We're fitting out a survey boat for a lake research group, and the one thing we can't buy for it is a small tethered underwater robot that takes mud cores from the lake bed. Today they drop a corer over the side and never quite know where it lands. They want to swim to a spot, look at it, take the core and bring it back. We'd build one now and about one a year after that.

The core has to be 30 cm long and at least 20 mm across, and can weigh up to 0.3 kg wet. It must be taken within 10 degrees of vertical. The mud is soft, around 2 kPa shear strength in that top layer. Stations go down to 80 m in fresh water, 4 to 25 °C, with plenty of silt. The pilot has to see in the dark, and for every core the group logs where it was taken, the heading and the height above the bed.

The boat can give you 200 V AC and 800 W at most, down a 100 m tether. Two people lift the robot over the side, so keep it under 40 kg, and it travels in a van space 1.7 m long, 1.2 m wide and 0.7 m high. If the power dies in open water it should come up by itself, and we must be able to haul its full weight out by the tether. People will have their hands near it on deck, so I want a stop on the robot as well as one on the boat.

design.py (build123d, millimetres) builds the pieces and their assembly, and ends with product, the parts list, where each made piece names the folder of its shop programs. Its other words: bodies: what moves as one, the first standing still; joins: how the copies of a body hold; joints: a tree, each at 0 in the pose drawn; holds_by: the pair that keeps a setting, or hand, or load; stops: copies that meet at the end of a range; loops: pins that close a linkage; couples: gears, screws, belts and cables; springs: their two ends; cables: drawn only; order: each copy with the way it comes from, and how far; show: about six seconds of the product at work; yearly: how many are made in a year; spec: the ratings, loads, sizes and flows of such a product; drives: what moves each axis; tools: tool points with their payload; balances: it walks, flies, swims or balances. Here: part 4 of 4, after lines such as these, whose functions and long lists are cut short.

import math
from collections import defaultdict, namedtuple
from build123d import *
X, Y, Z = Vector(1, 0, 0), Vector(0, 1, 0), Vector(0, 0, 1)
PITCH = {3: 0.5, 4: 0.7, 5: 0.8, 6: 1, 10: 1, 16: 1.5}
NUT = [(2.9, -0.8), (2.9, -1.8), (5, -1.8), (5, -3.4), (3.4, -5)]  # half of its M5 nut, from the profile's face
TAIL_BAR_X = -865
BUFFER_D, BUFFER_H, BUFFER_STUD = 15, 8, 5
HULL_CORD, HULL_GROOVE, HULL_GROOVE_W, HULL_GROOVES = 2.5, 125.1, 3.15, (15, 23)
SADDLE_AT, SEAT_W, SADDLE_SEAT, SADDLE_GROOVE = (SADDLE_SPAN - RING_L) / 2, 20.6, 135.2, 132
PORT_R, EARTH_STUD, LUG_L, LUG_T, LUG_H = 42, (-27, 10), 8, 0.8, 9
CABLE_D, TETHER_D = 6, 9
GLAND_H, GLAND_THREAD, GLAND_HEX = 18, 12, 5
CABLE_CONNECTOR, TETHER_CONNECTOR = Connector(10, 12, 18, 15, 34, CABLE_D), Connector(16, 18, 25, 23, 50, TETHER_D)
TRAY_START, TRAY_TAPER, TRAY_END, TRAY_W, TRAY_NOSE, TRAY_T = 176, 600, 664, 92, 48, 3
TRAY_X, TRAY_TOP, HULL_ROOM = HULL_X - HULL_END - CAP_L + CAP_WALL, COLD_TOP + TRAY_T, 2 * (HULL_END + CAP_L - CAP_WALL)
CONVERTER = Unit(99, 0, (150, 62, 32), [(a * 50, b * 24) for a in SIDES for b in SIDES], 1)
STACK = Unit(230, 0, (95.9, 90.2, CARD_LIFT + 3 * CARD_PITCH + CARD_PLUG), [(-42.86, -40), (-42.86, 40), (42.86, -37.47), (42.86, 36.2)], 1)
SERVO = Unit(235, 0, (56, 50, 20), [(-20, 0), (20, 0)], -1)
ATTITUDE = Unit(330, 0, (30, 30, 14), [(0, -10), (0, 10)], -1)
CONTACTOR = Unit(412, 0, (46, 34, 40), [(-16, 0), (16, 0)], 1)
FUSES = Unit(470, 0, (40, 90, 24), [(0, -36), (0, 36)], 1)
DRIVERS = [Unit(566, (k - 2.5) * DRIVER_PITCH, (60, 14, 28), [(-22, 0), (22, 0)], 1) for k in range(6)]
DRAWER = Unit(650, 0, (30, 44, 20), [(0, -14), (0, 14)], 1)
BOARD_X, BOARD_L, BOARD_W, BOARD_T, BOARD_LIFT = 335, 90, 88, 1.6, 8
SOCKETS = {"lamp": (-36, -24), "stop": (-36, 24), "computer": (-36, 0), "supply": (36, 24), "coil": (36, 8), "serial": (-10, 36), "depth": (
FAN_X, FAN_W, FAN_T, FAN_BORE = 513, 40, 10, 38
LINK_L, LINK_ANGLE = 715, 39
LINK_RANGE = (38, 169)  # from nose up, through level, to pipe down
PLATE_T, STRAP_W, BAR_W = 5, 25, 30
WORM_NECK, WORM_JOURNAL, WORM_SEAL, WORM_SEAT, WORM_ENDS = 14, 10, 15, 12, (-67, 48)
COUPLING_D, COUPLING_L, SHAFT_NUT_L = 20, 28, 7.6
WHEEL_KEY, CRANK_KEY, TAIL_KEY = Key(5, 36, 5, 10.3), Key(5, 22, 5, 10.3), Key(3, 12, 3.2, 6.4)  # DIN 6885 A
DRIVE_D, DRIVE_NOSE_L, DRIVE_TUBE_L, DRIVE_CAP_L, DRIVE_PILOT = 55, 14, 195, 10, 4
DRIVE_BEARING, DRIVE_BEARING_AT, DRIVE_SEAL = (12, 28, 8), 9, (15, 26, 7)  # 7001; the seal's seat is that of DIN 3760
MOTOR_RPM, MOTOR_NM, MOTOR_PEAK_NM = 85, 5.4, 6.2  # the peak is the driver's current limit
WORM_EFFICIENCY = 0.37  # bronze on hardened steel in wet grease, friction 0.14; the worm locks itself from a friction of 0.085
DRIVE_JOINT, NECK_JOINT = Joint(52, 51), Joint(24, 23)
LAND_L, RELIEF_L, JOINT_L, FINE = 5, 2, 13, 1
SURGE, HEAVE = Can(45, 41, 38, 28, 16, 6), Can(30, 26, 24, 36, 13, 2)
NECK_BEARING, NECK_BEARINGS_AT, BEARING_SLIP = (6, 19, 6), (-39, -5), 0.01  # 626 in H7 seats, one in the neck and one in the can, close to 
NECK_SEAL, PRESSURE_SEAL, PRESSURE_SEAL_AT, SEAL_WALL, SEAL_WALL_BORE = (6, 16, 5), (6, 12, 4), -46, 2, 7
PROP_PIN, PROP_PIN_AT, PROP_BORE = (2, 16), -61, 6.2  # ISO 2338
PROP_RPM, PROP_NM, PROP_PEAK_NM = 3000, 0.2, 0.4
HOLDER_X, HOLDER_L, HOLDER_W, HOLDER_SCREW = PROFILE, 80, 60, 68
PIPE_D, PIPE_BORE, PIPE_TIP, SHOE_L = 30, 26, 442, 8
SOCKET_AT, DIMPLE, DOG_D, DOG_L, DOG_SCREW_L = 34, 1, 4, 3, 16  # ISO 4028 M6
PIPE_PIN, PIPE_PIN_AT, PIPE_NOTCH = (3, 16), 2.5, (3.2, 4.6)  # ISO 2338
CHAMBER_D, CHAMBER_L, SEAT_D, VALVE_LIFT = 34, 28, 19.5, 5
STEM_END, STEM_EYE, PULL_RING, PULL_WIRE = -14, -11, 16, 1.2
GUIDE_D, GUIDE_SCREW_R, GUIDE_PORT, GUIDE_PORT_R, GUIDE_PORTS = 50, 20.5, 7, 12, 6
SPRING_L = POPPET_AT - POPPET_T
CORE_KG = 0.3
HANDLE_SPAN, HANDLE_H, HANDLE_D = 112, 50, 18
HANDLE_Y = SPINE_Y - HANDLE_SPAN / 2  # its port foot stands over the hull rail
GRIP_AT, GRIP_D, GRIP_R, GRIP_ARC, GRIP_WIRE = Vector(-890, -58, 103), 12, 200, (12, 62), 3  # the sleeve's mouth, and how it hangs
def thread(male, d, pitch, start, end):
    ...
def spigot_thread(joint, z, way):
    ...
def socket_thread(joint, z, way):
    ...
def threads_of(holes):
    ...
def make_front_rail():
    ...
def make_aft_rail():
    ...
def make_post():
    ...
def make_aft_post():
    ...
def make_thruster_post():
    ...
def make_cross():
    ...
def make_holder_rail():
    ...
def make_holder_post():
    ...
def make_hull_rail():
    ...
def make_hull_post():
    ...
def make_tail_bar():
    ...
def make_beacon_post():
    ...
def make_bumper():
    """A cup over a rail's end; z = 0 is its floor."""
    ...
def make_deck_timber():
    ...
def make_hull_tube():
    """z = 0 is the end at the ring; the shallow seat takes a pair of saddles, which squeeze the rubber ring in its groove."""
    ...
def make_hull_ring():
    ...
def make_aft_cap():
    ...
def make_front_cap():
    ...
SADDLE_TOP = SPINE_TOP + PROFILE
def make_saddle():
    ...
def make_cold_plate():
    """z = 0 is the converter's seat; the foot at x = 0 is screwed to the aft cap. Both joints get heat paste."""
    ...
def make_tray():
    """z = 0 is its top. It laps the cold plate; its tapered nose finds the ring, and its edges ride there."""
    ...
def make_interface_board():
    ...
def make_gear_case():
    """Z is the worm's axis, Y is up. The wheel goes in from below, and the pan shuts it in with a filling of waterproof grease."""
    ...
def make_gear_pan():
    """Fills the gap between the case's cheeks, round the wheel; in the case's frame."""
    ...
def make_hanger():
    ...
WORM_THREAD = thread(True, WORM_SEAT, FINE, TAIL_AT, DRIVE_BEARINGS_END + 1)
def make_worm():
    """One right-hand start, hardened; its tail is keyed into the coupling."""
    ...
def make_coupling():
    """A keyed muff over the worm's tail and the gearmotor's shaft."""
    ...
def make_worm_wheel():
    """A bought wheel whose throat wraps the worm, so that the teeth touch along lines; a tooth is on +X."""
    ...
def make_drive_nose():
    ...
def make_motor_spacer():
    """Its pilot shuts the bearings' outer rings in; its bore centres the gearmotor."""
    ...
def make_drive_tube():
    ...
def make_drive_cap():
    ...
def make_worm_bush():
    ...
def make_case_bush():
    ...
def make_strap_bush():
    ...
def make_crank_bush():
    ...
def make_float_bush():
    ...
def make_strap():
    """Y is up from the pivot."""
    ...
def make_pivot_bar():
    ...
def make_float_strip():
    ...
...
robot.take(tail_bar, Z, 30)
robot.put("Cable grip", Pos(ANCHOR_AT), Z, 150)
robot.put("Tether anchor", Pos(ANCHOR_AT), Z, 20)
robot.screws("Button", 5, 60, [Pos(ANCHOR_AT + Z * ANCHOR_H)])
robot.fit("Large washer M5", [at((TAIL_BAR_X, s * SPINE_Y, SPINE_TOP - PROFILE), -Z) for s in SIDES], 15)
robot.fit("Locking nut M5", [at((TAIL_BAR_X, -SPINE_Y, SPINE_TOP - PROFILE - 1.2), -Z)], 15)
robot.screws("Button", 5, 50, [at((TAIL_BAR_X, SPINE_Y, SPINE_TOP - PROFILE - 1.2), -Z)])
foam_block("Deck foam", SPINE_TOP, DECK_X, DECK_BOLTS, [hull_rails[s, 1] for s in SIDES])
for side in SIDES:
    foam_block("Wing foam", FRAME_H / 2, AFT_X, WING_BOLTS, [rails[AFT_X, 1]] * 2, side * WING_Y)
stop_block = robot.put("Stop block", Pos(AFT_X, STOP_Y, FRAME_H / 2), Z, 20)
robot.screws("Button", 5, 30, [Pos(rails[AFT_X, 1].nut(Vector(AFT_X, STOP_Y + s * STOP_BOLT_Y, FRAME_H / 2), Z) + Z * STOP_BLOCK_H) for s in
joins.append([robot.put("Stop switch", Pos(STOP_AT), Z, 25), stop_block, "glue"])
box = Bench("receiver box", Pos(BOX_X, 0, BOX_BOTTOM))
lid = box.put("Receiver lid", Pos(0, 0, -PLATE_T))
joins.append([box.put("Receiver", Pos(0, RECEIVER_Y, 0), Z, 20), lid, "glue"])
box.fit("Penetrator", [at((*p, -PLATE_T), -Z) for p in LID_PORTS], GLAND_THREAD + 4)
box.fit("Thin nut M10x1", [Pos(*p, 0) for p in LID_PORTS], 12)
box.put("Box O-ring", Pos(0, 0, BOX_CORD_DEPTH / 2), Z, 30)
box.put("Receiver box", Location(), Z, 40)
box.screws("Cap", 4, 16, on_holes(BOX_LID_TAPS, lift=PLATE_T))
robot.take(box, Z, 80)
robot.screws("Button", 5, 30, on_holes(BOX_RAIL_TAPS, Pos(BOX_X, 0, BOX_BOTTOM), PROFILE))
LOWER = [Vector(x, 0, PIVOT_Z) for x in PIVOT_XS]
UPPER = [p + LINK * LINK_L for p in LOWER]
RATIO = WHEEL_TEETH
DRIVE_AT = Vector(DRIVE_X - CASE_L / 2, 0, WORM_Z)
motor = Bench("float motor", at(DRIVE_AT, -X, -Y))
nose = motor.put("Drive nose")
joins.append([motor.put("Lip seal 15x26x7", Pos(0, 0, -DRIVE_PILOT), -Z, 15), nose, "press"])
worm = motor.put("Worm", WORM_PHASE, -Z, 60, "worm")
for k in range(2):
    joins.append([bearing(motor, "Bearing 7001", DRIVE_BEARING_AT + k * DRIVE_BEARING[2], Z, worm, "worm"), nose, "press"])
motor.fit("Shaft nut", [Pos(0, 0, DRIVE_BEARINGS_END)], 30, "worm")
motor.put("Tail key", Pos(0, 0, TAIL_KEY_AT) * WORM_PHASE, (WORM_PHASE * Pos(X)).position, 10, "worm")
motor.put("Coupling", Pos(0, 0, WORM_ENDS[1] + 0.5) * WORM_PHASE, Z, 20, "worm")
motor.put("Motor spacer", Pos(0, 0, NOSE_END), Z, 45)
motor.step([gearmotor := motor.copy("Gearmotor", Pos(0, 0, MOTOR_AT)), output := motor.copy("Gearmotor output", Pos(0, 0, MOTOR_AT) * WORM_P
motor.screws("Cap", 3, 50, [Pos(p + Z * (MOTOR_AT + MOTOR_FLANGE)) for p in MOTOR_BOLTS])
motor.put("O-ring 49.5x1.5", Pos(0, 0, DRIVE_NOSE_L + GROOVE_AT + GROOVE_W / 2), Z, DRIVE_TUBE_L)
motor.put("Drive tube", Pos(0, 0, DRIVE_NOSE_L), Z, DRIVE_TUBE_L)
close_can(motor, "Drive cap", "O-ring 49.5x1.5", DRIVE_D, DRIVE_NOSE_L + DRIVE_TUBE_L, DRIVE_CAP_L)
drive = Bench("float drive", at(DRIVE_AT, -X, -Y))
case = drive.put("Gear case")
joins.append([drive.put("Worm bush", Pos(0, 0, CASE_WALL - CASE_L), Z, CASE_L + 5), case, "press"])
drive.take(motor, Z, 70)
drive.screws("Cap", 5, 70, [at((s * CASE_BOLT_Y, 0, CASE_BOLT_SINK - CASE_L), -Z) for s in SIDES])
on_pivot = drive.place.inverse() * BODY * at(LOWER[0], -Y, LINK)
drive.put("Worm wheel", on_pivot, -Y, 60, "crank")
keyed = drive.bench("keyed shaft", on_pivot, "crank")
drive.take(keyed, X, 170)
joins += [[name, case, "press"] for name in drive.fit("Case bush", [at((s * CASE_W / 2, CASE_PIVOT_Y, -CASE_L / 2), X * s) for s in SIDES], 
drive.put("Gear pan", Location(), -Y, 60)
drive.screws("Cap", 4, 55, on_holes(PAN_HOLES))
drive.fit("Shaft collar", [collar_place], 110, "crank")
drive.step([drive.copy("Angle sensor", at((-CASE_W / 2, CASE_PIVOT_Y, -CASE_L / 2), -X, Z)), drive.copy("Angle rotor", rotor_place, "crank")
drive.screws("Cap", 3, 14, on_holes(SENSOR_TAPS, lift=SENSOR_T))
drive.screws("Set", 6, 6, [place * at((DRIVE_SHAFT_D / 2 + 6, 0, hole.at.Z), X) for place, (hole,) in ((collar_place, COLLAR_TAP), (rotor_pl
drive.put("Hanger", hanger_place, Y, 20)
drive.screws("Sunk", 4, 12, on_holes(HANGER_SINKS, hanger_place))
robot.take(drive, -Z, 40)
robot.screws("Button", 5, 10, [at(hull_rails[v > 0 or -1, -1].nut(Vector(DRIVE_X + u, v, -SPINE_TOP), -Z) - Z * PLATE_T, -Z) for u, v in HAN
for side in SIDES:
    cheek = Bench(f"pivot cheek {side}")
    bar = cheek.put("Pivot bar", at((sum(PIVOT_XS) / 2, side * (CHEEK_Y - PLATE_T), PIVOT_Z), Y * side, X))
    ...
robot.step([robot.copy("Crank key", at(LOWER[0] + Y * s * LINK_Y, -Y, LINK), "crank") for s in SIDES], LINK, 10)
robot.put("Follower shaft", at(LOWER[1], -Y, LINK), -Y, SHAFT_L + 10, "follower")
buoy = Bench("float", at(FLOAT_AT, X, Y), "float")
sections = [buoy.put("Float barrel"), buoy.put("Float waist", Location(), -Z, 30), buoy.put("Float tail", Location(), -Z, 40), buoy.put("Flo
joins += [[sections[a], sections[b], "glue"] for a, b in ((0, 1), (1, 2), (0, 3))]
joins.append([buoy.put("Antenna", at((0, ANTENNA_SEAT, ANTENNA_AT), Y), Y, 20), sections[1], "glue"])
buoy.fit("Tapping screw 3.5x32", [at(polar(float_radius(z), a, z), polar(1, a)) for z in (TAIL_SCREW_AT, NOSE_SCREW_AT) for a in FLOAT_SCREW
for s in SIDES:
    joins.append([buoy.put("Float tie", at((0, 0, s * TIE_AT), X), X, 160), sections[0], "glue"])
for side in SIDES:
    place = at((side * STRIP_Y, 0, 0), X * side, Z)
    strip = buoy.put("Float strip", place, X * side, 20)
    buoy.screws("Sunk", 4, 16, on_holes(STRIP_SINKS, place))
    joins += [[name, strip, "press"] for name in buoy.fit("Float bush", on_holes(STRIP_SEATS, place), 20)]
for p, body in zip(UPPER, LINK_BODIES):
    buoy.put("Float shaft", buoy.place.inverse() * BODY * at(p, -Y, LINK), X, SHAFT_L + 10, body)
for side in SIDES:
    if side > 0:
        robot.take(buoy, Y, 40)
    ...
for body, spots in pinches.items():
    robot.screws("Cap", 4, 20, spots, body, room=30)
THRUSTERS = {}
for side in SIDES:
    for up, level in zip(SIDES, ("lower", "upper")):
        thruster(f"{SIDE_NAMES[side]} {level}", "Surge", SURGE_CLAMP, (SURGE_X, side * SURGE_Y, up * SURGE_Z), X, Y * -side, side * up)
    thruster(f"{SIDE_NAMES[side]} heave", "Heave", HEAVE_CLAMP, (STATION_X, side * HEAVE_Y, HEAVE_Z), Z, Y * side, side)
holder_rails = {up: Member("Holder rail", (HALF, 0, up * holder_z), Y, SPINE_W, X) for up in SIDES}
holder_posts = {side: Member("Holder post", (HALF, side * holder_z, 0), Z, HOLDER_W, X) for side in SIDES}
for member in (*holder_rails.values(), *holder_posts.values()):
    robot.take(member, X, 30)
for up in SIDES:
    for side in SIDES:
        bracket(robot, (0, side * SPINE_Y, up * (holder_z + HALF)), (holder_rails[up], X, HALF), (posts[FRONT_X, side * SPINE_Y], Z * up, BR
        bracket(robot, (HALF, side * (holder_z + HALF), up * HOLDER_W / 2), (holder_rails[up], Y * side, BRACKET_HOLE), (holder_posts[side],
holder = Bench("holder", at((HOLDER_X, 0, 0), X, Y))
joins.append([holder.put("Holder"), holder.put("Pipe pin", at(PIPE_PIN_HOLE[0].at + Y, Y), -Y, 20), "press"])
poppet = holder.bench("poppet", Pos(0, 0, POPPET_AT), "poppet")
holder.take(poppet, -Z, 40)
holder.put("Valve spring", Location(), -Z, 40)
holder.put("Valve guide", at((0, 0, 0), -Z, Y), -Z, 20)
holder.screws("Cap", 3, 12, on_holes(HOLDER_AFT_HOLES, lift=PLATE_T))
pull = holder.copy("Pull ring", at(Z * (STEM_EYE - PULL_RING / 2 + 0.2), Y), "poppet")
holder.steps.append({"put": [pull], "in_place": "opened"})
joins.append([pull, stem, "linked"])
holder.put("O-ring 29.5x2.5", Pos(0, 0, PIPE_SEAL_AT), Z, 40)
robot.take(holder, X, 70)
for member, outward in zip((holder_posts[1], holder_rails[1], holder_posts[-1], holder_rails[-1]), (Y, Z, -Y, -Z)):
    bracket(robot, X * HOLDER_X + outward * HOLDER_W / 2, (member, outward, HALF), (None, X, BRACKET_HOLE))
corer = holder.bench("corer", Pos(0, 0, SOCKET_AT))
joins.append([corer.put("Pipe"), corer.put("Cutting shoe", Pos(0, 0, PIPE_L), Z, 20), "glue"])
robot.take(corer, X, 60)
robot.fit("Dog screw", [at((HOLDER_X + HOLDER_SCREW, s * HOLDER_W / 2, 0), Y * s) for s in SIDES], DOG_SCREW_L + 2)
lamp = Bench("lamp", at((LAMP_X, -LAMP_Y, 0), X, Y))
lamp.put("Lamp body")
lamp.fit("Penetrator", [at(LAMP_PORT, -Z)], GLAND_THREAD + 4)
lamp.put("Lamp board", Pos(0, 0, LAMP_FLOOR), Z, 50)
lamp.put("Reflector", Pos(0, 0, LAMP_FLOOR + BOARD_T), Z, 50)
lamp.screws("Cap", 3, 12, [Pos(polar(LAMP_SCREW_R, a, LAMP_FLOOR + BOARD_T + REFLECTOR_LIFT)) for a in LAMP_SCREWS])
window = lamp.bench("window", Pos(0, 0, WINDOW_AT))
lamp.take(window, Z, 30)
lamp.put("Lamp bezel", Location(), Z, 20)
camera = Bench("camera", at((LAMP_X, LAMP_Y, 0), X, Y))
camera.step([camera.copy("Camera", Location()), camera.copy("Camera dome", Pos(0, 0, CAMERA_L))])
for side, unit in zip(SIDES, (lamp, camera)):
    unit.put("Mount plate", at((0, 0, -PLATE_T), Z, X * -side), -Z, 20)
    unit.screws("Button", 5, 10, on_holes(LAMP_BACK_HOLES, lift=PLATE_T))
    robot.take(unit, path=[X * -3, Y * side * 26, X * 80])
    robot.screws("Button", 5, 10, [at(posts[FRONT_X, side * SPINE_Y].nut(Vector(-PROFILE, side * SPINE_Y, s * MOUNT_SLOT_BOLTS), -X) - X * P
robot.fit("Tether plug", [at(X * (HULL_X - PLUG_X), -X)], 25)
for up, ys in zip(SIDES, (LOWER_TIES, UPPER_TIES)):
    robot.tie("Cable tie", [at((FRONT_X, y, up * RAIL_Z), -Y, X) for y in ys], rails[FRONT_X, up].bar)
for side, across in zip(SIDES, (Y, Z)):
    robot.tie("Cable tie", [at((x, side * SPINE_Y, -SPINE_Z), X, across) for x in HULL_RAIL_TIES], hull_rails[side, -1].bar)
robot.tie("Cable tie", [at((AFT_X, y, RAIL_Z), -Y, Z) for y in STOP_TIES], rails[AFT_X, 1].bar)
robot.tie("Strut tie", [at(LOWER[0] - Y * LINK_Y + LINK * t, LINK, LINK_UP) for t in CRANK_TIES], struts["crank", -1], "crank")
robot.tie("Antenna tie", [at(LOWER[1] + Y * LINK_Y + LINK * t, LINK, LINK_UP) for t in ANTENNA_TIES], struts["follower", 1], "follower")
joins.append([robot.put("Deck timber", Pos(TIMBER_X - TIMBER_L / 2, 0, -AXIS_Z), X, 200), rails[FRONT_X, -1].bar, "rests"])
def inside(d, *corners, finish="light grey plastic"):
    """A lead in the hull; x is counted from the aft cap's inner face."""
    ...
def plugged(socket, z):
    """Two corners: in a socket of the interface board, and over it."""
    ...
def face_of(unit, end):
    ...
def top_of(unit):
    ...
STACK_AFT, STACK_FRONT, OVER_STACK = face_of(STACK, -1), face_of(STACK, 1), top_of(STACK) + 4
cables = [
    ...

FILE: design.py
    inside(3, *plugged("coil", 6), (face_of(CONTACTOR, -1), SOCKETS["coil"][1], 6)),
    inside(4, *plugged("computer", 20), (STACK_FRONT, 0, 20)),
    inside(3, *plugged("depth", 43), (440, 0, 43), (DRAWER.x, 0, 43), (DRAWER.x, 0, top_of(DRAWER))),
    inside(3, (HULL_ROOM - 4, 0, -PORT_R), (HULL_ROOM - 30, 0, -PORT_R), (HULL_ROOM - 30, 0, TRAY_TOP)),  # depth sensor to drawer socket
    inside(2, (STACK_FRONT, -17, 22), (440, -17, 22), (FAN_X, 0, 22), (FAN_X, 0, TRAY_TOP - TRAY_T)),
    inside(3, (face_of(ATTITUDE, -1), 0, -33), (269, 0, -33), (269, -53, -33), (255, -55, -0.5), (255, -STACK.size[1] / 2, -0.5)),
    inside(3, (245, -SERVO.size[1] / 2, -33), (245, -53, -33), (240, -55, -0.5), (240, -STACK.size[1] / 2, -0.5)),  # servo driver to computer
    *(inside(2, (STACK_FRONT, unit.y / 3, 36), (450, unit.y / 3, 36), (unit.x - 10, unit.y, 36), (unit.x - 10, unit.y, top_of(unit))) for unit in DRIVERS),
]


def copies(name, piece):
    return [place * piece for place in places[name]]


if __name__ == "__main__":
    assembly = Compound(children=[
        *copies("Front rail", make_front_rail()),  # Front rail
        *copies("Aft rail", make_aft_rail()),  # Aft rail
        *copies("Cross", make_cross()),  # Cross
        *copies("Corner bracket", make_bracket()),  # Corner bracket
        *copies("Slot nut", make_slot_nut()),  # Slot nut
        *copies("Button screw M5x8", make_screw("button", 5, 8)),  # Button screw M5x8
        *copies("Keel foam", make_keel_foam()),  # Keel foam
        *copies("Large washer M5", ring(5.3, 15, 1.2)),  # Large washer M5
        *copies("Cap screw M5x50", make_screw("cap", 5, 50)),  # Cap screw M5x50
        *copies("Post", make_post()),  # Post
        *copies("Thruster post", make_thruster_post()),  # Thruster post
        *copies("Aft post", make_aft_post()),  # Aft post
        *copies("Button screw M5x30", make_screw("button", 5, 30)),  # Button screw M5x30
        *copies("Hull rail", make_hull_rail()),  # Hull rail
        *copies("Hull post", make_hull_post()),  # Hull post
        *copies("Buffer", make_buffer()),  # Buffer
        *copies("Bumper", make_bumper()),  # Bumper
        *copies("Button screw M5x16", make_screw("button", 5, 16)),  # Button screw M5x16
        *copies("Tray", make_tray()),  # Tray
        *copies("Aft cap", make_aft_cap()),  # Aft cap
        *copies("O-ring 125x2.5", make_o_ring(125, 2.5)),  # O-ring 125x2.5
        *copies("Tether socket", make_bulkhead(TETHER_CONNECTOR)),  # Tether socket
        *copies("Bulkhead socket", make_bulkhead(CABLE_CONNECTOR)),  # Bulkhead socket
        *copies("Vent plug", make_penetrator(10, 0, 14)),  # Vent plug
        *copies("Penetrator", make_penetrator(10, CABLE_D, GLAND_H)),  # Penetrator
        *copies("Earth lug", make_earth_lug()),  # Earth lug
        *copies("Cap screw M4x6", make_screw("cap", 4, 6)),  # Cap screw M4x6
        *copies("Cold plate", make_cold_plate()),  # Cold plate
        *copies("Cap screw M4x14", make_screw("cap", 4, 14)),  # Cap screw M4x14
        *copies("Sunk screw M3x20", make_screw("sunk", 3, 20)),  # Sunk screw M3x20
        *copies("Sunk screw M3x8", make_screw("sunk", 3, 8)),  # Sunk screw M3x8
        *copies("Servo driver", make_unit(SERVO, 5)),  # Servo driver
        *copies("Converter", make_unit(CONVERTER, 9)),  # Converter
        *copies("Computer", make_computer()),  # Computer
        *copies("Attitude sensor", make_unit(ATTITUDE)),  # Attitude sensor
        *copies("Contactor", make_unit(CONTACTOR, 1)),  # Contactor
        *copies("Fuse block", make_unit(FUSES, 6)),  # Fuse block
        *copies("Thruster driver", make_unit(DRIVERS[0], 2)),  # Thruster driver
        *copies("Drawer plug", make_drawer_plug()),  # Drawer plug
        *copies("Fan", make_fan()),  # Fan
        *copies("Cap screw M3x14", make_screw("cap", 3, 14)),  # Cap screw M3x14
        *copies("Board pillar", make_pillar()),  # Board pillar
        *copies("Interface board", make_interface_board()),  # Interface board
        *copies("Cap screw M3x6", make_screw("cap", 3, 6)),  # Cap screw M3x6
        *copies("Front cap", make_front_cap()),  # Front cap
        *copies("Depth sensor", make_penetrator(10, 0, 10, 16)),  # Depth sensor
        *copies("Drawer socket", make_drawer_socket()),  # Drawer socket
        *copies("Cap screw M4x30", make_screw("cap", 4, 30)),  # Cap screw M4x30
        *copies("Hull ring", make_hull_ring()),  # Hull ring
        *copies("Hull tube", make_hull_tube()),  # Hull tube
        *copies("Saddle ring", make_o_ring(SADDLE_GROOVE, HULL_CORD)),  # Saddle ring

        *copies("Sunk screw M4x8", make_screw("sunk", 4, 8)),  # Sunk screw M4x8
        *copies("Saddle", make_saddle()),  # Saddle
        *copies("Insert M5", make_insert()),  # Insert M5
        *copies("Beacon post", make_beacon_post()),  # Beacon post
        *copies("Cap screw M5x20", make_screw("cap", 5, 20)),  # Cap screw M5x20
        *copies("Beacon clamp", make_beacon_clamp()),  # Beacon clamp
        *copies("Beacon", make_beacon()),  # Beacon
        *copies("Beacon plug", make_beacon_plug()),  # Beacon plug
        *copies("Cap screw M4x20", make_screw("cap", 4, 20)),  # Cap screw M4x20
        *copies("Nut M4", make_nut(4, 7, 3.2)),  # Nut M4
        *copies("Button screw M5x10", make_screw("button", 5, 10)),  # Button screw M5x10
        *copies("Button screw M5x50", make_screw("button", 5, 50)),  # Button screw M5x50
        *copies("Altimeter clamp", make_altimeter_clamp()),  # Altimeter clamp
        *copies("Altimeter", make_altimeter()),  # Altimeter
        *copies("Altimeter face", make_altimeter_face()),  # Altimeter face
        *copies("Cap screw M4x16", make_screw("cap", 4, 16)),  # Cap screw M4x16
        *copies("Tail bar", make_tail_bar()),  # Tail bar
        *copies("Handle", make_handle()),  # Handle
        *copies("Tether anchor", make_tether_anchor()),  # Tether anchor
        *copies("Cable grip", make_cable_grip()),  # Cable grip
        *copies("Button screw M5x60", make_screw("button", 5, 60)),  # Button screw M5x60
        *copies("Locking nut M5", make_nut(5, 8, 4.7, 6.2)),  # Locking nut M5
        *copies("Deck foam", make_deck_foam()),  # Deck foam
        *copies("Wing foam", make_wing_foam()),  # Wing foam
        *copies("Stop block", make_stop_block()),  # Stop block
        *copies("Stop switch", make_stop_switch()),  # Stop switch
        *copies("Receiver lid", make_receiver_lid()),  # Receiver lid
        *copies("Receiver", make_receiver()),  # Receiver
        *copies("Thin nut M10x1", make_nut(10, 16, 5)),  # Thin nut M10x1
        *copies("Box O-ring", make_box_seal()),  # Box O-ring
        *copies("Receiver box", make_receiver_box()),  # Receiver box
        *copies("Drive nose", make_drive_nose()),  # Drive nose
        *copies("Lip seal 15x26x7", make_lip_seal(*DRIVE_SEAL)),  # Lip seal 15x26x7
        *copies("Worm", make_worm()),  # Worm
        *copies("Bearing 7001 inner ring", make_bearing_ring(DRIVE_BEARING, True)),  # Bearing 7001 inner ring
        *copies("Bearing 7001 outer ring", make_bearing_ring(DRIVE_BEARING, False)),  # Bearing 7001 outer ring
        *copies("Shaft nut", make_shaft_nut()),  # Shaft nut
        *copies("Tail key", make_key(TAIL_KEY)),  # Tail key
        *copies("Coupling", make_coupling()),  # Coupling
        *copies("Motor spacer", make_motor_spacer()),  # Motor spacer
        *copies("Gearmotor", make_gearmotor()),  # Gearmotor
        *copies("Gearmotor output", make_gearmotor_output()),  # Gearmotor output
        *copies("Cap screw M3x50", make_screw("cap", 3, 50)),  # Cap screw M3x50
        *copies("O-ring 49.5x1.5", make_o_ring(49.5, 1.5)),  # O-ring 49.5x1.5
        *copies("Drive tube", make_drive_tube()),  # Drive tube
        *copies("Drive cap", make_drive_cap()),  # Drive cap
        *copies("Button screw M3x6", make_screw("button", 3, 6)),  # Button screw M3x6
        *copies("Gear case", make_gear_case()),  # Gear case
        *copies("Worm bush", make_worm_bush()),  # Worm bush
        *copies("Cap screw M5x70", make_screw("cap", 5, 70)),  # Cap screw M5x70
        *copies("Worm wheel", make_worm_wheel()),  # Worm wheel
        *copies("Drive shaft", make_drive_shaft()),  # Drive shaft
        *copies("Wheel key", make_key(WHEEL_KEY)),  # Wheel key
        *copies("Case bush", make_case_bush()),  # Case bush
        *copies("Gear pan", make_gear_pan()),  # Gear pan
        *copies("Cap screw M4x55", make_screw("cap", 4, 55)),  # Cap screw M4x55
        *copies("Angle sensor", make_angle_sensor()),  # Angle sensor
        *copies("Angle rotor", make_angle_rotor()),  # Angle rotor
        *copies("Shaft collar", make_shaft_collar()),  # Shaft collar
        *copies("Set screw M6x6", make_screw("set", 6, 6)),  # Set screw M6x6
        *copies("Hanger", make_hanger()),  # Hanger
        *copies("Sunk screw M4x12", make_screw("sunk", 4, 12)),  # Sunk screw M4x12
        *copies("Pivot bar", make_pivot_bar()),  # Pivot bar
        *copies("Crank bush", make_crank_bush()),  # Crank bush
        *copies("Strap bush", make_strap_bush()),  # Strap bush
        *copies("Strap", make_strap()),  # Strap
        *copies("Crank key", make_key(CRANK_KEY)),  # Crank key
        *copies("Follower shaft", make_follower_shaft()),  # Follower shaft
        *copies("Float barrel", make_float_barrel()),  # Float barrel
        *copies("Float waist", make_float_waist()),  # Float waist
        *copies("Float tail", make_float_tail()),  # Float tail
        *copies("Float nose", make_float_nose()),  # Float nose
        *copies("Antenna", make_antenna()),  # Antenna
        *copies("Tapping screw 3.5x32", make_screw("tapping", 3.5, 32)),  # Tapping screw 3.5x32
        *copies("Float tie", make_float_tie()),  # Float tie
        *copies("Float strip", make_float_strip()),  # Float strip
        *copies("Sunk screw M4x16", make_screw("sunk", 4, 16)),  # Sunk screw M4x16
        *copies("Float bush", make_float_bush()),  # Float bush
        *copies("Float shaft", make_float_shaft()),  # Float shaft
        *copies("Strut", make_strut()),  # Strut
        *copies("Strut end", make_strut_end()),  # Strut end
        *copies("Crank end", make_crank_end()),  # Crank end
        *copies("Cap screw M5x25", make_screw("cap", 5, 25)),  # Cap screw M5x25
        *copies("Thruster neck", make_thruster_neck()),  # Thruster neck
        *copies("Thruster shaft", make_thruster_shaft()),  # Thruster shaft
        *copies("Bearing 626 inner ring", make_bearing_ring(NECK_BEARING, True)),  # Bearing 626 inner ring
        *copies("Bearing 626 outer ring", make_bearing_ring(NECK_BEARING, False)),  # Bearing 626 outer ring
        *copies("Bearing spacer", make_bearing_spacer()),  # Bearing spacer
        *copies("Pressure seal", make_pressure_seal()),  # Pressure seal
        *copies("Lip seal 6x16x5", make_lip_seal(*NECK_SEAL)),  # Lip seal 6x16x5
        *copies("Surge can", make_surge_can()),  # Surge can
        *copies("O-ring 21.5x1.5", make_o_ring(21.5, 1.5)),  # O-ring 21.5x1.5
        *copies("Surge stator", make_stator(SURGE)),  # Surge stator
        *copies("Surge rotor", make_rotor(SURGE)),  # Surge rotor
        *copies("Surge cap", make_surge_cap()),  # Surge cap
        *copies("O-ring 38.5x1.5", make_o_ring(38.5, 1.5)),  # O-ring 38.5x1.5
        *copies("Surge clamp", make_surge_clamp()),  # Surge clamp
        *copies("Nozzle", make_nozzle()),  # Nozzle
        *copies("Sunk screw M3x10", make_screw("sunk", 3, 10)),  # Sunk screw M3x10
        *copies("Right propeller", make_right_propeller()),  # Right propeller
        *copies("Drive pin", make_pin(*PROP_PIN)),  # Drive pin
        *copies("Large washer M4", ring(4.3, 12, 1)),  # Large washer M4
        *copies("Locking nut M4", make_nut(4, 7, 3.2, 5)),  # Locking nut M4
        *copies("Left propeller", make_left_propeller()),  # Left propeller
        *copies("Heave can", make_heave_can()),  # Heave can
        *copies("Heave stator", make_stator(HEAVE)),  # Heave stator
        *copies("Heave rotor", make_rotor(HEAVE)),  # Heave rotor
        *copies("Heave cap", make_heave_cap()),  # Heave cap
        *copies("O-ring 23.5x1.5", make_o_ring(23.5, 1.5)),  # O-ring 23.5x1.5
        *copies("Heave clamp", make_heave_clamp()),  # Heave clamp
        *copies("Holder rail", make_holder_rail()),  # Holder rail
        *copies("Holder post", make_holder_post()),  # Holder post
        *copies("Holder", make_holder()),  # Holder
        *copies("Pipe pin", make_pin(*PIPE_PIN)),  # Pipe pin
        *copies("Valve poppet", make_valve_poppet()),  # Valve poppet
        *copies("O-ring 18x2.5", make_o_ring(18, 2.5)),  # O-ring 18x2.5
        *copies("Valve spring", make_valve_spring()),  # Valve spring
        *copies("Valve guide", make_valve_guide()),  # Valve guide
        *copies("Pull ring", make_o_ring(PULL_RING - PULL_WIRE, PULL_WIRE)),  # Pull ring
        *copies("Cap screw M3x12", make_screw("cap", 3, 12)),  # Cap screw M3x12
        *copies("O-ring 29.5x2.5", make_o_ring(29.5, 2.5)),  # O-ring 29.5x2.5
        *copies("Pipe", make_pipe()),  # Pipe
        *copies("Cutting shoe", make_cutting_shoe()),  # Cutting shoe
        *copies("Dog screw", make_dog_screw()),  # Dog screw
        *copies("Lamp body", make_lamp_body()),  # Lamp body
        *copies("Lamp board", make_lamp_board()),  # Lamp board
        *copies("Reflector", make_reflector()),  # Reflector
        *copies("Lamp window", make_lamp_window()),  # Lamp window
        *copies("O-ring 106x2.5", make_o_ring(106, 2.5)),  # O-ring 106x2.5
        *copies("Lamp bezel", make_lamp_bezel()),  # Lamp bezel
        *copies("Camera", make_camera()),  # Camera
        *copies("Camera dome", make_camera_dome()),  # Camera dome
        *copies("Mount plate", make_mount_plate()),  # Mount plate
        *copies("Cable tie", make_cable_tie()),  # Cable tie
        *copies("Strut tie", make_strut_tie()),  # Strut tie
        *copies("Antenna tie", make_strut_tie(CABLE_D)),  # Antenna tie
        *copies("Tether plug", make_plug(TETHER_CONNECTOR)),  # Tether plug
        *copies("Cable plug", make_plug(CABLE_CONNECTOR)),  # Cable plug
        *copies("Deck timber", make_deck_timber()),  # Deck timber
    ])


ANODISED, BRIGHT, STEEL = "#1c1c1e anodised", "aluminium", "stainless steel"
PROFILE_ALLOY, ALLOY, STAINLESS, ACETAL = "aluminium 6063-T6", "aluminium 6061-T6", "stainless steel 316", "acetal (POM)"
CASE_PLASTIC, HARD_STAINLESS = "PBT-GF30 V0", "stainless steel 420"


def made(material, finish, *names, **more):
    return {name: {"folder": name.lower().replace(" ", "_"), "material": material, "finish": finish, **more} for name in names}


def bought(what, finish, material, grams, **more):
    return {"bought": what, "finish": finish, "material": material, "grams": grams, **more}


def standard_screws():
    norms = {"Cap": "ISO4762", "Button": "ISO7380", "Sunk": "ISO10642", "Set": "ISO4026", "Tapping": "TAPPING"}
    return {name: {"bought": f"{norms[name.split()[0]]} {name.split()[-1]}", "finish": STEEL, "material": STAINLESS} for name in places if " screw " in name}


def penetrator_thread(screw):
    return [thread(True, screw, PITCH[screw], 0, -GLAND_THREAD)]


def bulkhead_threads(connector):
    return penetrator_thread(connector.screw) + [thread(True, connector.nose, FINE, connector.height, GLAND_HEX)]


def plug_threads(connector):
    return [thread(False, connector.nose, FINE, 0, connector.height - GLAND_HEX + 1)]


def on_feet(what, finish, grams, unit, material=ALLOY):
    return bought(what, finish, material, grams, threads=threads_of(unit_taps(unit)))


GEARMOTOR = "DC servo gearmotor 24 V 90 W with 1:80 strain wave head and 1000-line encoder, 85 rpm 5.4 N m"
ANGLE_SENSOR = "potted absolute magnetic angle sensor for a 16 mm through shaft, 100 m, 5 V 0.1 W"
MOTORS = {kind: f"frameless brushless motor {can.stator_d} x {can.stator_l}, 48 V 80 W, 3000 rpm 0.25 N m when cooled by water" for kind, can in (("Surge", SURGE), ("Heave", HEAVE))}
SWING = [end - LINK_ANGLE for end in LINK_RANGE]


def spin(turns, *kinds, opposed=0):
    """Turns that thrust alike; the propellers of a pair are of opposite hand, so that turns in one sense thrust against each other."""
    return {f"{name} spin": 360 * (turns * unit["hand"] + opposed) for name, unit in THRUSTERS.items() if name.split()[1] in kinds}


product = {
    "name": "Core-sampling underwater robot with a movable float",
    "yearly": 1,
    "pieces": {
        **made(PROFILE_ALLOY, ANODISED, "Front rail", "Aft rail", "Post", "Aft post", "Thruster post", "Cross", "Holder rail", "Holder post", "Hull rail", "Hull post", "Tail bar"),
        **made(PROFILE_ALLOY, BRIGHT, "Beacon post"),
        **made(ALLOY, ANODISED, "Hull tube", "Hull ring", "Aft cap", "Front cap", "Surge cap"),
        **made(ALLOY, BRIGHT, "Gear case", "Hanger", "Motor spacer", "Strap", "Pivot bar", "Strut", "Strut end", "Crank end", "Float strip", "Float tie", "Surge clamp", "Heave clamp",
               "Altimeter clamp", "Holder", "Valve guide", "Mount plate", "Receiver lid", "Cold plate", "Bearing spacer", "Drive cap", "Heave cap"),
        **made("aluminium 5052-H32", BRIGHT, "Tray"),
        **made(ALLOY, "#c4d82a paint", "Pipe"),
        **made(STAINLESS, STEEL, "Drive shaft", "Follower shaft", "Float shaft", "Coupling", "Cutting shoe", "Tether anchor"),
        **made(HARD_STAINLESS, STEEL, "Worm", threads=[WORM_THREAD]),
        **made(HARD_STAINLESS, STEEL, "Thruster shaft", threads=[SPINDLE_THREAD]),
        **made(ALLOY, BRIGHT, "Drive nose", threads=[spigot_thread(DRIVE_JOINT, DRIVE_NOSE_L, 1)]),
        **made(ALLOY, BRIGHT, "Drive tube", threads=[socket_thread(DRIVE_JOINT, 0, 1)]),
        **made(ALLOY, BRIGHT, "Thruster neck", threads=[socket_thread(NECK_JOINT, 0, -1)]),
        **made(ALLOY, ANODISED, "Surge can", threads=[spigot_thread(NECK_JOINT, 0, -1)]),
        **made(ALLOY, BRIGHT, "Heave can", threads=[spigot_thread(NECK_JOINT, 0, -1)]),
        **made(ALLOY, BRIGHT, "Lamp body", threads=[LAMP_THREAD]),
        **made(ALLOY, BRIGHT, "Lamp bezel", threads=[BEZEL_THREAD]),
        **made("acrylic", "clear", "Lamp window"),
        **made(ACETAL, "light grey plastic", "Worm bush", "Case bush", "Crank bush", "Strap bush", "Float bush", "Valve poppet"),
        **made(ACETAL, "black plastic", "Saddle"),
        **made("HDPE", "#e07a24 plastic", "Receiver box"),
        **made("PA12", "#2c2c2c plastic", "Nozzle", "Right propeller", "Left propeller", "Bumper", "Beacon clamp", "Gear pan", "Stop block"),
        # The foam is rigid closed-cell pressure foam of 150 kg/m3 for 100 m, and its paint a polyurethane skin
        **made("foam", "#c8202c paint", "Float tail", "Float waist", "Float barrel", "Float nose"),
        **made("foam", "#1c1c1e paint", "Deck foam"),
        **made("foam", "#e07a24 paint", "Keel foam", "Wing foam"),
        **made("stainless steel 304", STEEL, "Valve spring"),
        **made("FR4", "green", "Interface board"),
        **made("FR4", "white", "Lamp board"),
        **made("oak", "#4a382c paint", "Deck timber"),
        **standard_screws(),
        **{name: {"bought": "ORING " + name.split()[1], "material": "rubber NBR"} for name in places if name.startswith("O-ring")},
        **{f"Bearing 626 {side} ring": {"bought": "BEARING 626"} for side in ("inner", "outer")},
        **{f"Bearing 7001 {side} ring": bought("angular-contact ball bearing 7001 A, 12 x 28 x 8, paired back to back", STEEL, "bearing steel 100Cr6", grams) for side, grams in (("inner", 8), ("outer", 13))},
        "Nut M4": {"bought": "ISO4032 M4", "finish": STEEL, "material": STAINLESS},
        "Locking nut M4": {"bought": "ISO10511 M4", "finish": STEEL, "material": STAINLESS},
        "Locking nut M5": {"bought": "ISO7040 M5", "finish": STEEL, "material": STAINLESS},
        "Insert M5": {"bought": "INSERT M5x6"},
        "Drive pin": {"bought": "ISO2338 2x16", "finish": STEEL, "material": STAINLESS},
        "Pipe pin": {"bought": "ISO2338 3x16", "finish": STEEL, "material": STAINLESS},
        "Thin nut M10x1": {"bought": "ISO4035 M10x1", "finish": STEEL, "material": STAINLESS},
        "Shaft nut": bought("self-locking shaft nut GUK M12 x 1", "zinc steel", "steel C45", 10, threads=[thread(False, WORM_SEAT, FINE, 0, SHAFT_NUT_L)]),
        "Shaft collar": bought("shaft collar DIN 705 A 16", STEEL, STAINLESS, 38, threads=threads_of(COLLAR_TAP)),
        "Dog screw": bought("set screw with dog point ISO 4028 M6 x 16, with locking patch", STEEL, STAINLESS, 2.4, threads=[thread(True, 6, PITCH[6], DOG_L - DOG_SCREW_L, 0)]),
        "Large washer M5": bought("large washer ISO 7093 M5", STEEL, STAINLESS, 1.4),
        "Large washer M4": bought("large washer ISO 7093 M4", STEEL, STAINLESS, 0.8),
        "Pull ring": bought("split ring 16 x 1.2", STEEL, STAINLESS, 0.5),
        "Slot nut": bought("slot nut M5 for 6 mm slots", STEEL, STAINLESS, 2, threads=[thread(False, 5, PITCH[5], NUT[0][1], NUT[-1][1])]),
        "Corner bracket": bought("die-cast corner bracket 25 x 25 for 20 mm profile", BRIGHT, "aluminium A380", 9),
        "Wheel key": bought("parallel key DIN 6885 A 5 x 5 x 36", STEEL, STAINLESS, 6.9),
        "Crank key": bought("parallel key DIN 6885 A 5 x 5 x 22", STEEL, STAINLESS, 4.2),
        "Tail key": bought("parallel key DIN 6885 A 3 x 3 x 12", STEEL, STAINLESS, 0.8),
        "Worm wheel": bought("throated worm wheel CuAl10Fe5Ni5, module 2, 25 teeth, face 20, for a one-start right-hand worm of 22, bore 16 with keyway", "bronze", "phosphor bronze", 355),
        "Box O-ring": bought("O-ring 127 x 2.5 NBR", "black rubber", "rubber NBR", 2.5),
        "Saddle ring": {"bought": "ORING 132x2.5", "material": "rubber NBR"},  # a spring for the saddles; it seals nothing
        "Lip seal 6x16x5": bought("rotary shaft seal DIN 3760 6 x 16 x 5 NBR, with stainless spring", "black rubber", "rubber NBR", 1.5),
        "Pressure seal": bought("spring-energised rotary seal 6 x 12 x 4, carbon-filled PTFE, for 20 bar at 2 m/s", "dark grey plastic", "PTFE", 0.7, flexible=True),
        "Lip seal 15x26x7": bought("short-lip pressure shaft seal 15 x 26 x 7 NBR, with stainless spring, for 10 bar to 500 rpm", "black rubber", "rubber NBR", 4),
        "Penetrator": bought("compression cable gland, subsea penetrator M10 x 1 with face seal, for 6 mm cable", ANODISED, ALLOY, 8, threads=penetrator_thread(10)),
        "Bulkhead socket": bought("keyed wet-mate bulkhead socket M10 x 1 with face seal and tails, 8 ways, 300 V 5 A", ANODISED, ALLOY, 10, threads=bulkhead_threads(CABLE_CONNECTOR)),
        "Tether socket": bought("keyed wet-mate bulkhead socket M16 x 1.5 with face seal and tails, 7 ways, 600 V 10 A", ANODISED, ALLOY, 28, threads=bulkhead_threads(TETHER_CONNECTOR)),
        "Cable plug": bought("keyed wet-mate cable plug with locking sleeve, 8 ways, 300 V 5 A", "black plastic", ACETAL, 7, threads=plug_threads(CABLE_CONNECTOR)),
        "Tether plug": bought("keyed wet-mate cable plug with locking sleeve, 7 ways, 600 V 10 A", "black plastic", ACETAL, 22, threads=plug_threads(TETHER_CONNECTOR)),
        "Cable grip": bought("braided cable grip with one eye, for 8 to 10 mm cable, 2 kN", "dark grey paint", STAINLESS, 35),
        "Vent plug": bought("vacuum test plug M10 x 1 with face seal", STEEL, STAINLESS, 14, threads=penetrator_thread(10)),

        "Depth sensor": bought("pressure sensor 30 bar, M10 x 1 with face seal, 5 V", STEEL, STAINLESS, 16, threads=penetrator_thread(10)),
        "Gearmotor": bought(GEARMOTOR, "dark grey paint", "mild steel S235", 780),
        "Gearmotor output": bought(GEARMOTOR, STEEL, "steel C45", 20),
        "Angle sensor": bought(ANGLE_SENSOR, "black plastic", ACETAL, 18),
        "Angle rotor": bought(ANGLE_SENSOR, STEEL, STAINLESS, 43, threads=threads_of(ROTOR_TAP)),
        "Buffer": bought("rubber buffer 15 x 8 with M5 steel stud", "black rubber", "rubber NBR", 4, threads=[thread(True, 5, PITCH[5], 0, -BUFFER_STUD)]),
        "Surge stator": bought(MOTORS["Surge"], "copper", "electrical steel M270-35A", 154),
        "Surge rotor": bought(MOTORS["Surge"], STEEL, "steel C45", 37),
        "Heave stator": bought(MOTORS["Heave"], "copper", "electrical steel M270-35A", 75),
        "Heave rotor": bought(MOTORS["Heave"], STEEL, "steel C45", 30),
        "Converter": on_feet("AC/DC converter 85 to 264 V in, 48 V 600 W and 28 V 70 W out, conduction cooled, with line filter and input fuse", BRIGHT, 560, CONVERTER),
        "Servo driver": on_feet("DC servo driver 48 V 5 A with encoder input", "dark grey paint", 85, SERVO),
        "Computer": on_feet("PC/104 computer with analogue input, analogue output and counter cards, 5 V 8 W", "green plastic", 340, STACK, "FR4"),
        "Attitude sensor": on_feet("attitude and heading sensor, 5 V 0.3 W", "orange paint", 20, ATTITUDE),
        "Contactor": on_feet("DC contactor 60 V 30 A, coil 28 V 4 W", "black plastic", 110, CONTACTOR, CASE_PLASTIC),
        "Fuse block": on_feet("blade fuse block, 7 ways, 58 V 30 A, with 4 A fuses", "black plastic", 90, FUSES, CASE_PLASTIC),
        "Thruster driver": on_feet("sensorless brushless motor driver 48 V 5 A", "blue paint", 45, DRIVERS[0]),
        "Drawer plug": on_feet("blind-mate drawer plug with guide pins, 24 ways, 60 V 5 A", "black plastic", 30, DRAWER, CASE_PLASTIC),
        "Drawer socket": bought("blind-mate drawer socket, floating on two legs, 24 ways, 60 V 5 A", "black plastic", CASE_PLASTIC, 28),
        "Fan": bought("fan 40 x 40 x 10, 5 V 0.5 W", "black plastic", CASE_PLASTIC, 15),
        "Earth lug": bought("earth ring terminal M4, toothed, for 1.5 mm2", "brass", "brass C260", 1),
        "Board pillar": bought("hexagon pillar M3 x 8, male and female", "brass", "brass C360", 1.5, threads=[thread(True, 3, PITCH[3], 0, -4), thread(False, 3, PITCH[3], BOARD_LIFT, BOARD_LIFT - 6)]),
        "Reflector": bought("seven-cell reflector for power LEDs, 95 mm", "white plastic", "PC", 32),
        "Camera": bought("underwater dome camera, 100 m, 28 V 2 W", BRIGHT, ALLOY, 210, threads=threads_of(LAMP_BACK_HOLES)),
        "Camera dome": bought("underwater dome camera, 100 m, 28 V 2 W", "clear", "acrylic", 15),
        "Receiver": bought("satellite receiver with compass, 5 V 0.5 W", "dark grey plastic", "ABS", 45),
        "Antenna": bought("potted active satellite antenna 40 x 14, 100 m, fed through its coaxial cable", "#c8202c plastic", "PVC", 30),
        "Altimeter": bought("echo-sounding altimeter, 500 kHz, 300 m, 28 V 2 W", "black plastic", ACETAL, 290),
        "Altimeter face": bought("echo-sounding altimeter, 500 kHz, 300 m, 28 V 2 W", "#f0602c plastic", "TPU", 5),
        "Beacon": bought("acoustic positioning beacon, 300 m, 28 V 2 W", "black plastic", ACETAL, 140),
        "Beacon plug": bought("acoustic positioning beacon, 300 m, 28 V 2 W", "brass", "brass C360", 30),
        "Stop switch": bought("potted magnetic stop switch, 30 V 0.5 A, latches open when pushed", "red plastic", "PVC", 25),
        "Cable tie": bought("cable tie 3.6 x 140", "black plastic", "PA6", 0.6),
        "Strut tie": bought("cable tie 3.6 x 80", "light grey plastic", "PA6", 0.3),
        "Antenna tie": bought("cable tie 3.6 x 100", "black plastic", "PA6", 0.4),
        "Handle": bought("bridge handle, 112 mm centres, 50 mm high, M5 inserts", "#e0481c plastic", "PA6-GF30", 47, threads=threads_of(HANDLE_TAPS)),
    },
    "bodies": dict(bodies),
    # Screws in the linkage, the drive and the thrusters, and the cans' fine threads, also get threadlocker; the receiver's glue is foam tape
    "joins": joins,
    "joints": [
        {"name": "swing", "type": "hinge", "on": "frame", "moves": "crank", "at": point(LOWER[0]), "axis": [0, -1, 0], "range": SWING},
        {"name": "follower pivot", "type": "hinge", "on": "frame", "moves": "follower", "at": point(LOWER[1]), "axis": [0, -1, 0]},
        {"name": "float pivot", "type": "hinge", "on": "crank", "moves": "float", "at": point(UPPER[0]), "axis": [0, 1, 0]},
        {"name": "worm", "type": "hinge", "on": "frame", "moves": "worm", "at": point(DRIVE_AT), "axis": [1, 0, 0]},
        *({"name": f"{name} spin", "type": "hinge", "on": "frame", "moves": f"{name} propeller", "at": point(unit["origin"]), "axis": list(unit["axis"])} for name, unit in THRUSTERS.items()),
        {"name": "core valve", "type": "slide", "on": "frame", "moves": "poppet", "at": point(X * HOLDER_X), "axis": [-1, 0, 0], "range": [0, VALVE_LIFT], "holds_by": "load"},
    ],
    "loops": [{"between": ["follower", "float"], "at": point(UPPER[1]), "axis": [0, 1, 0]}],
    "couples": [{"follows": "worm", "drive": "swing", "ratio": RATIO, "between": ["Worm-1", "Worm wheel-1"]}],
    # The spring only lays the poppet's O-ring on its seat; it is the core's suction that squeezes it as far as it is drawn
    "stops": [{"joint": "core valve", "at": 0, "between": ["O-ring 18x2.5-1", "Holder-1"]}, {"joint": "core valve", "at": VALVE_LIFT, "between": ["Valve poppet-1", "Valve guide-1"]}],
    "springs": [{"copy": "Valve spring-1", "from": ["frame", point(X * HOLDER_X)], "to": ["poppet", point(X * (HOLDER_X + SPRING_L))]}],
    # The swing works hardest under water with the struts level: when the bottom, the pipe or the tether keeps the body from tipping. Without current the worm locks. Buffers stand 1 deg past its forward limit.
    "drives": [
        {"joint": "swing", "by": [gearmotor, output], "rated": round(MOTOR_NM * RATIO * WORM_EFFICIENCY), "peak": round(MOTOR_PEAK_NM * RATIO * WORM_EFFICIENCY), "speed": MOTOR_RPM * 6 / RATIO, "brake": False},
        *({"joint": f"{name} spin", "by": unit["by"], "rated": PROP_NM, "peak": PROP_PEAK_NM, "speed": PROP_RPM * 6, "brake": False} for name, unit in THRUSTERS.items()),
    ],
    "tools": [{"on": "Cutting shoe-1", "at": point(X * PIPE_TIP), "payload_kg": CORE_KG}],
    "balances": True,  # it swims
    # The tether is drawn for its first metre, and the keyed plugs of the leads inside the housings are left out
    "cables": cables,
    "order": robot.steps,
    "show": [
        {"light": True, "move": spin(3, "lower", "upper"), "seconds": 1, "steady": True},
        {"move": {"swing": SWING[1], **spin(5, "lower", "upper"), **spin(3, "heave")}, "seconds": 2.5},
        {"move": {"core valve": VALVE_LIFT, **spin(10, "lower", "upper"), **spin(3, "heave", opposed=5)}, "seconds": 1.5, "steady": True},
        {"move": {"core valve": 0, **spin(8, "lower", "upper")}, "seconds": 0.5, "steady": True},
        {"move": {"swing": 0, **spin(4, "lower", "upper"), **spin(-1, "heave", opposed=5)}, "seconds": 2},
    ],
    "spec": {"grams": 33000, "volts": 200, "watts": 800, "ip": 68,
             # Four thrusters push the pipe in; the float's lift loads the swing; two people carry the robot; the tether hauls it out.
             "loads": [{"on": "Cutting shoe-1", "newtons": 86, "way": [-1, 0, 0], "at": point(X * PIPE_TIP)}, {"joint": "swing", "newton_metres": 46},
                       {"on": "Handle-1", "newtons": 160, "way": [0, 0, 1], "at": point((TAIL_BAR_X, HANDLE_Y, SADDLE_TOP + HANDLE_H))},
                       {"on": "Tether anchor-1", "newtons": 330, "way": [-1, 0, 0], "at": point(ANCHOR_AT + Z * GRIP_WIRE / 2)}],
             "flows": [{"of": "water", "bar": 0.3, "in": point(X * (PIPE_TIP - SHOE_L)), "out": point((HOLDER_X - PLATE_T / 2, 0, GUIDE_PORT_R)), "open": {"core valve": VALVE_LIFT}, "shut": {"core valve": 0}, "bore": 6}]},
}
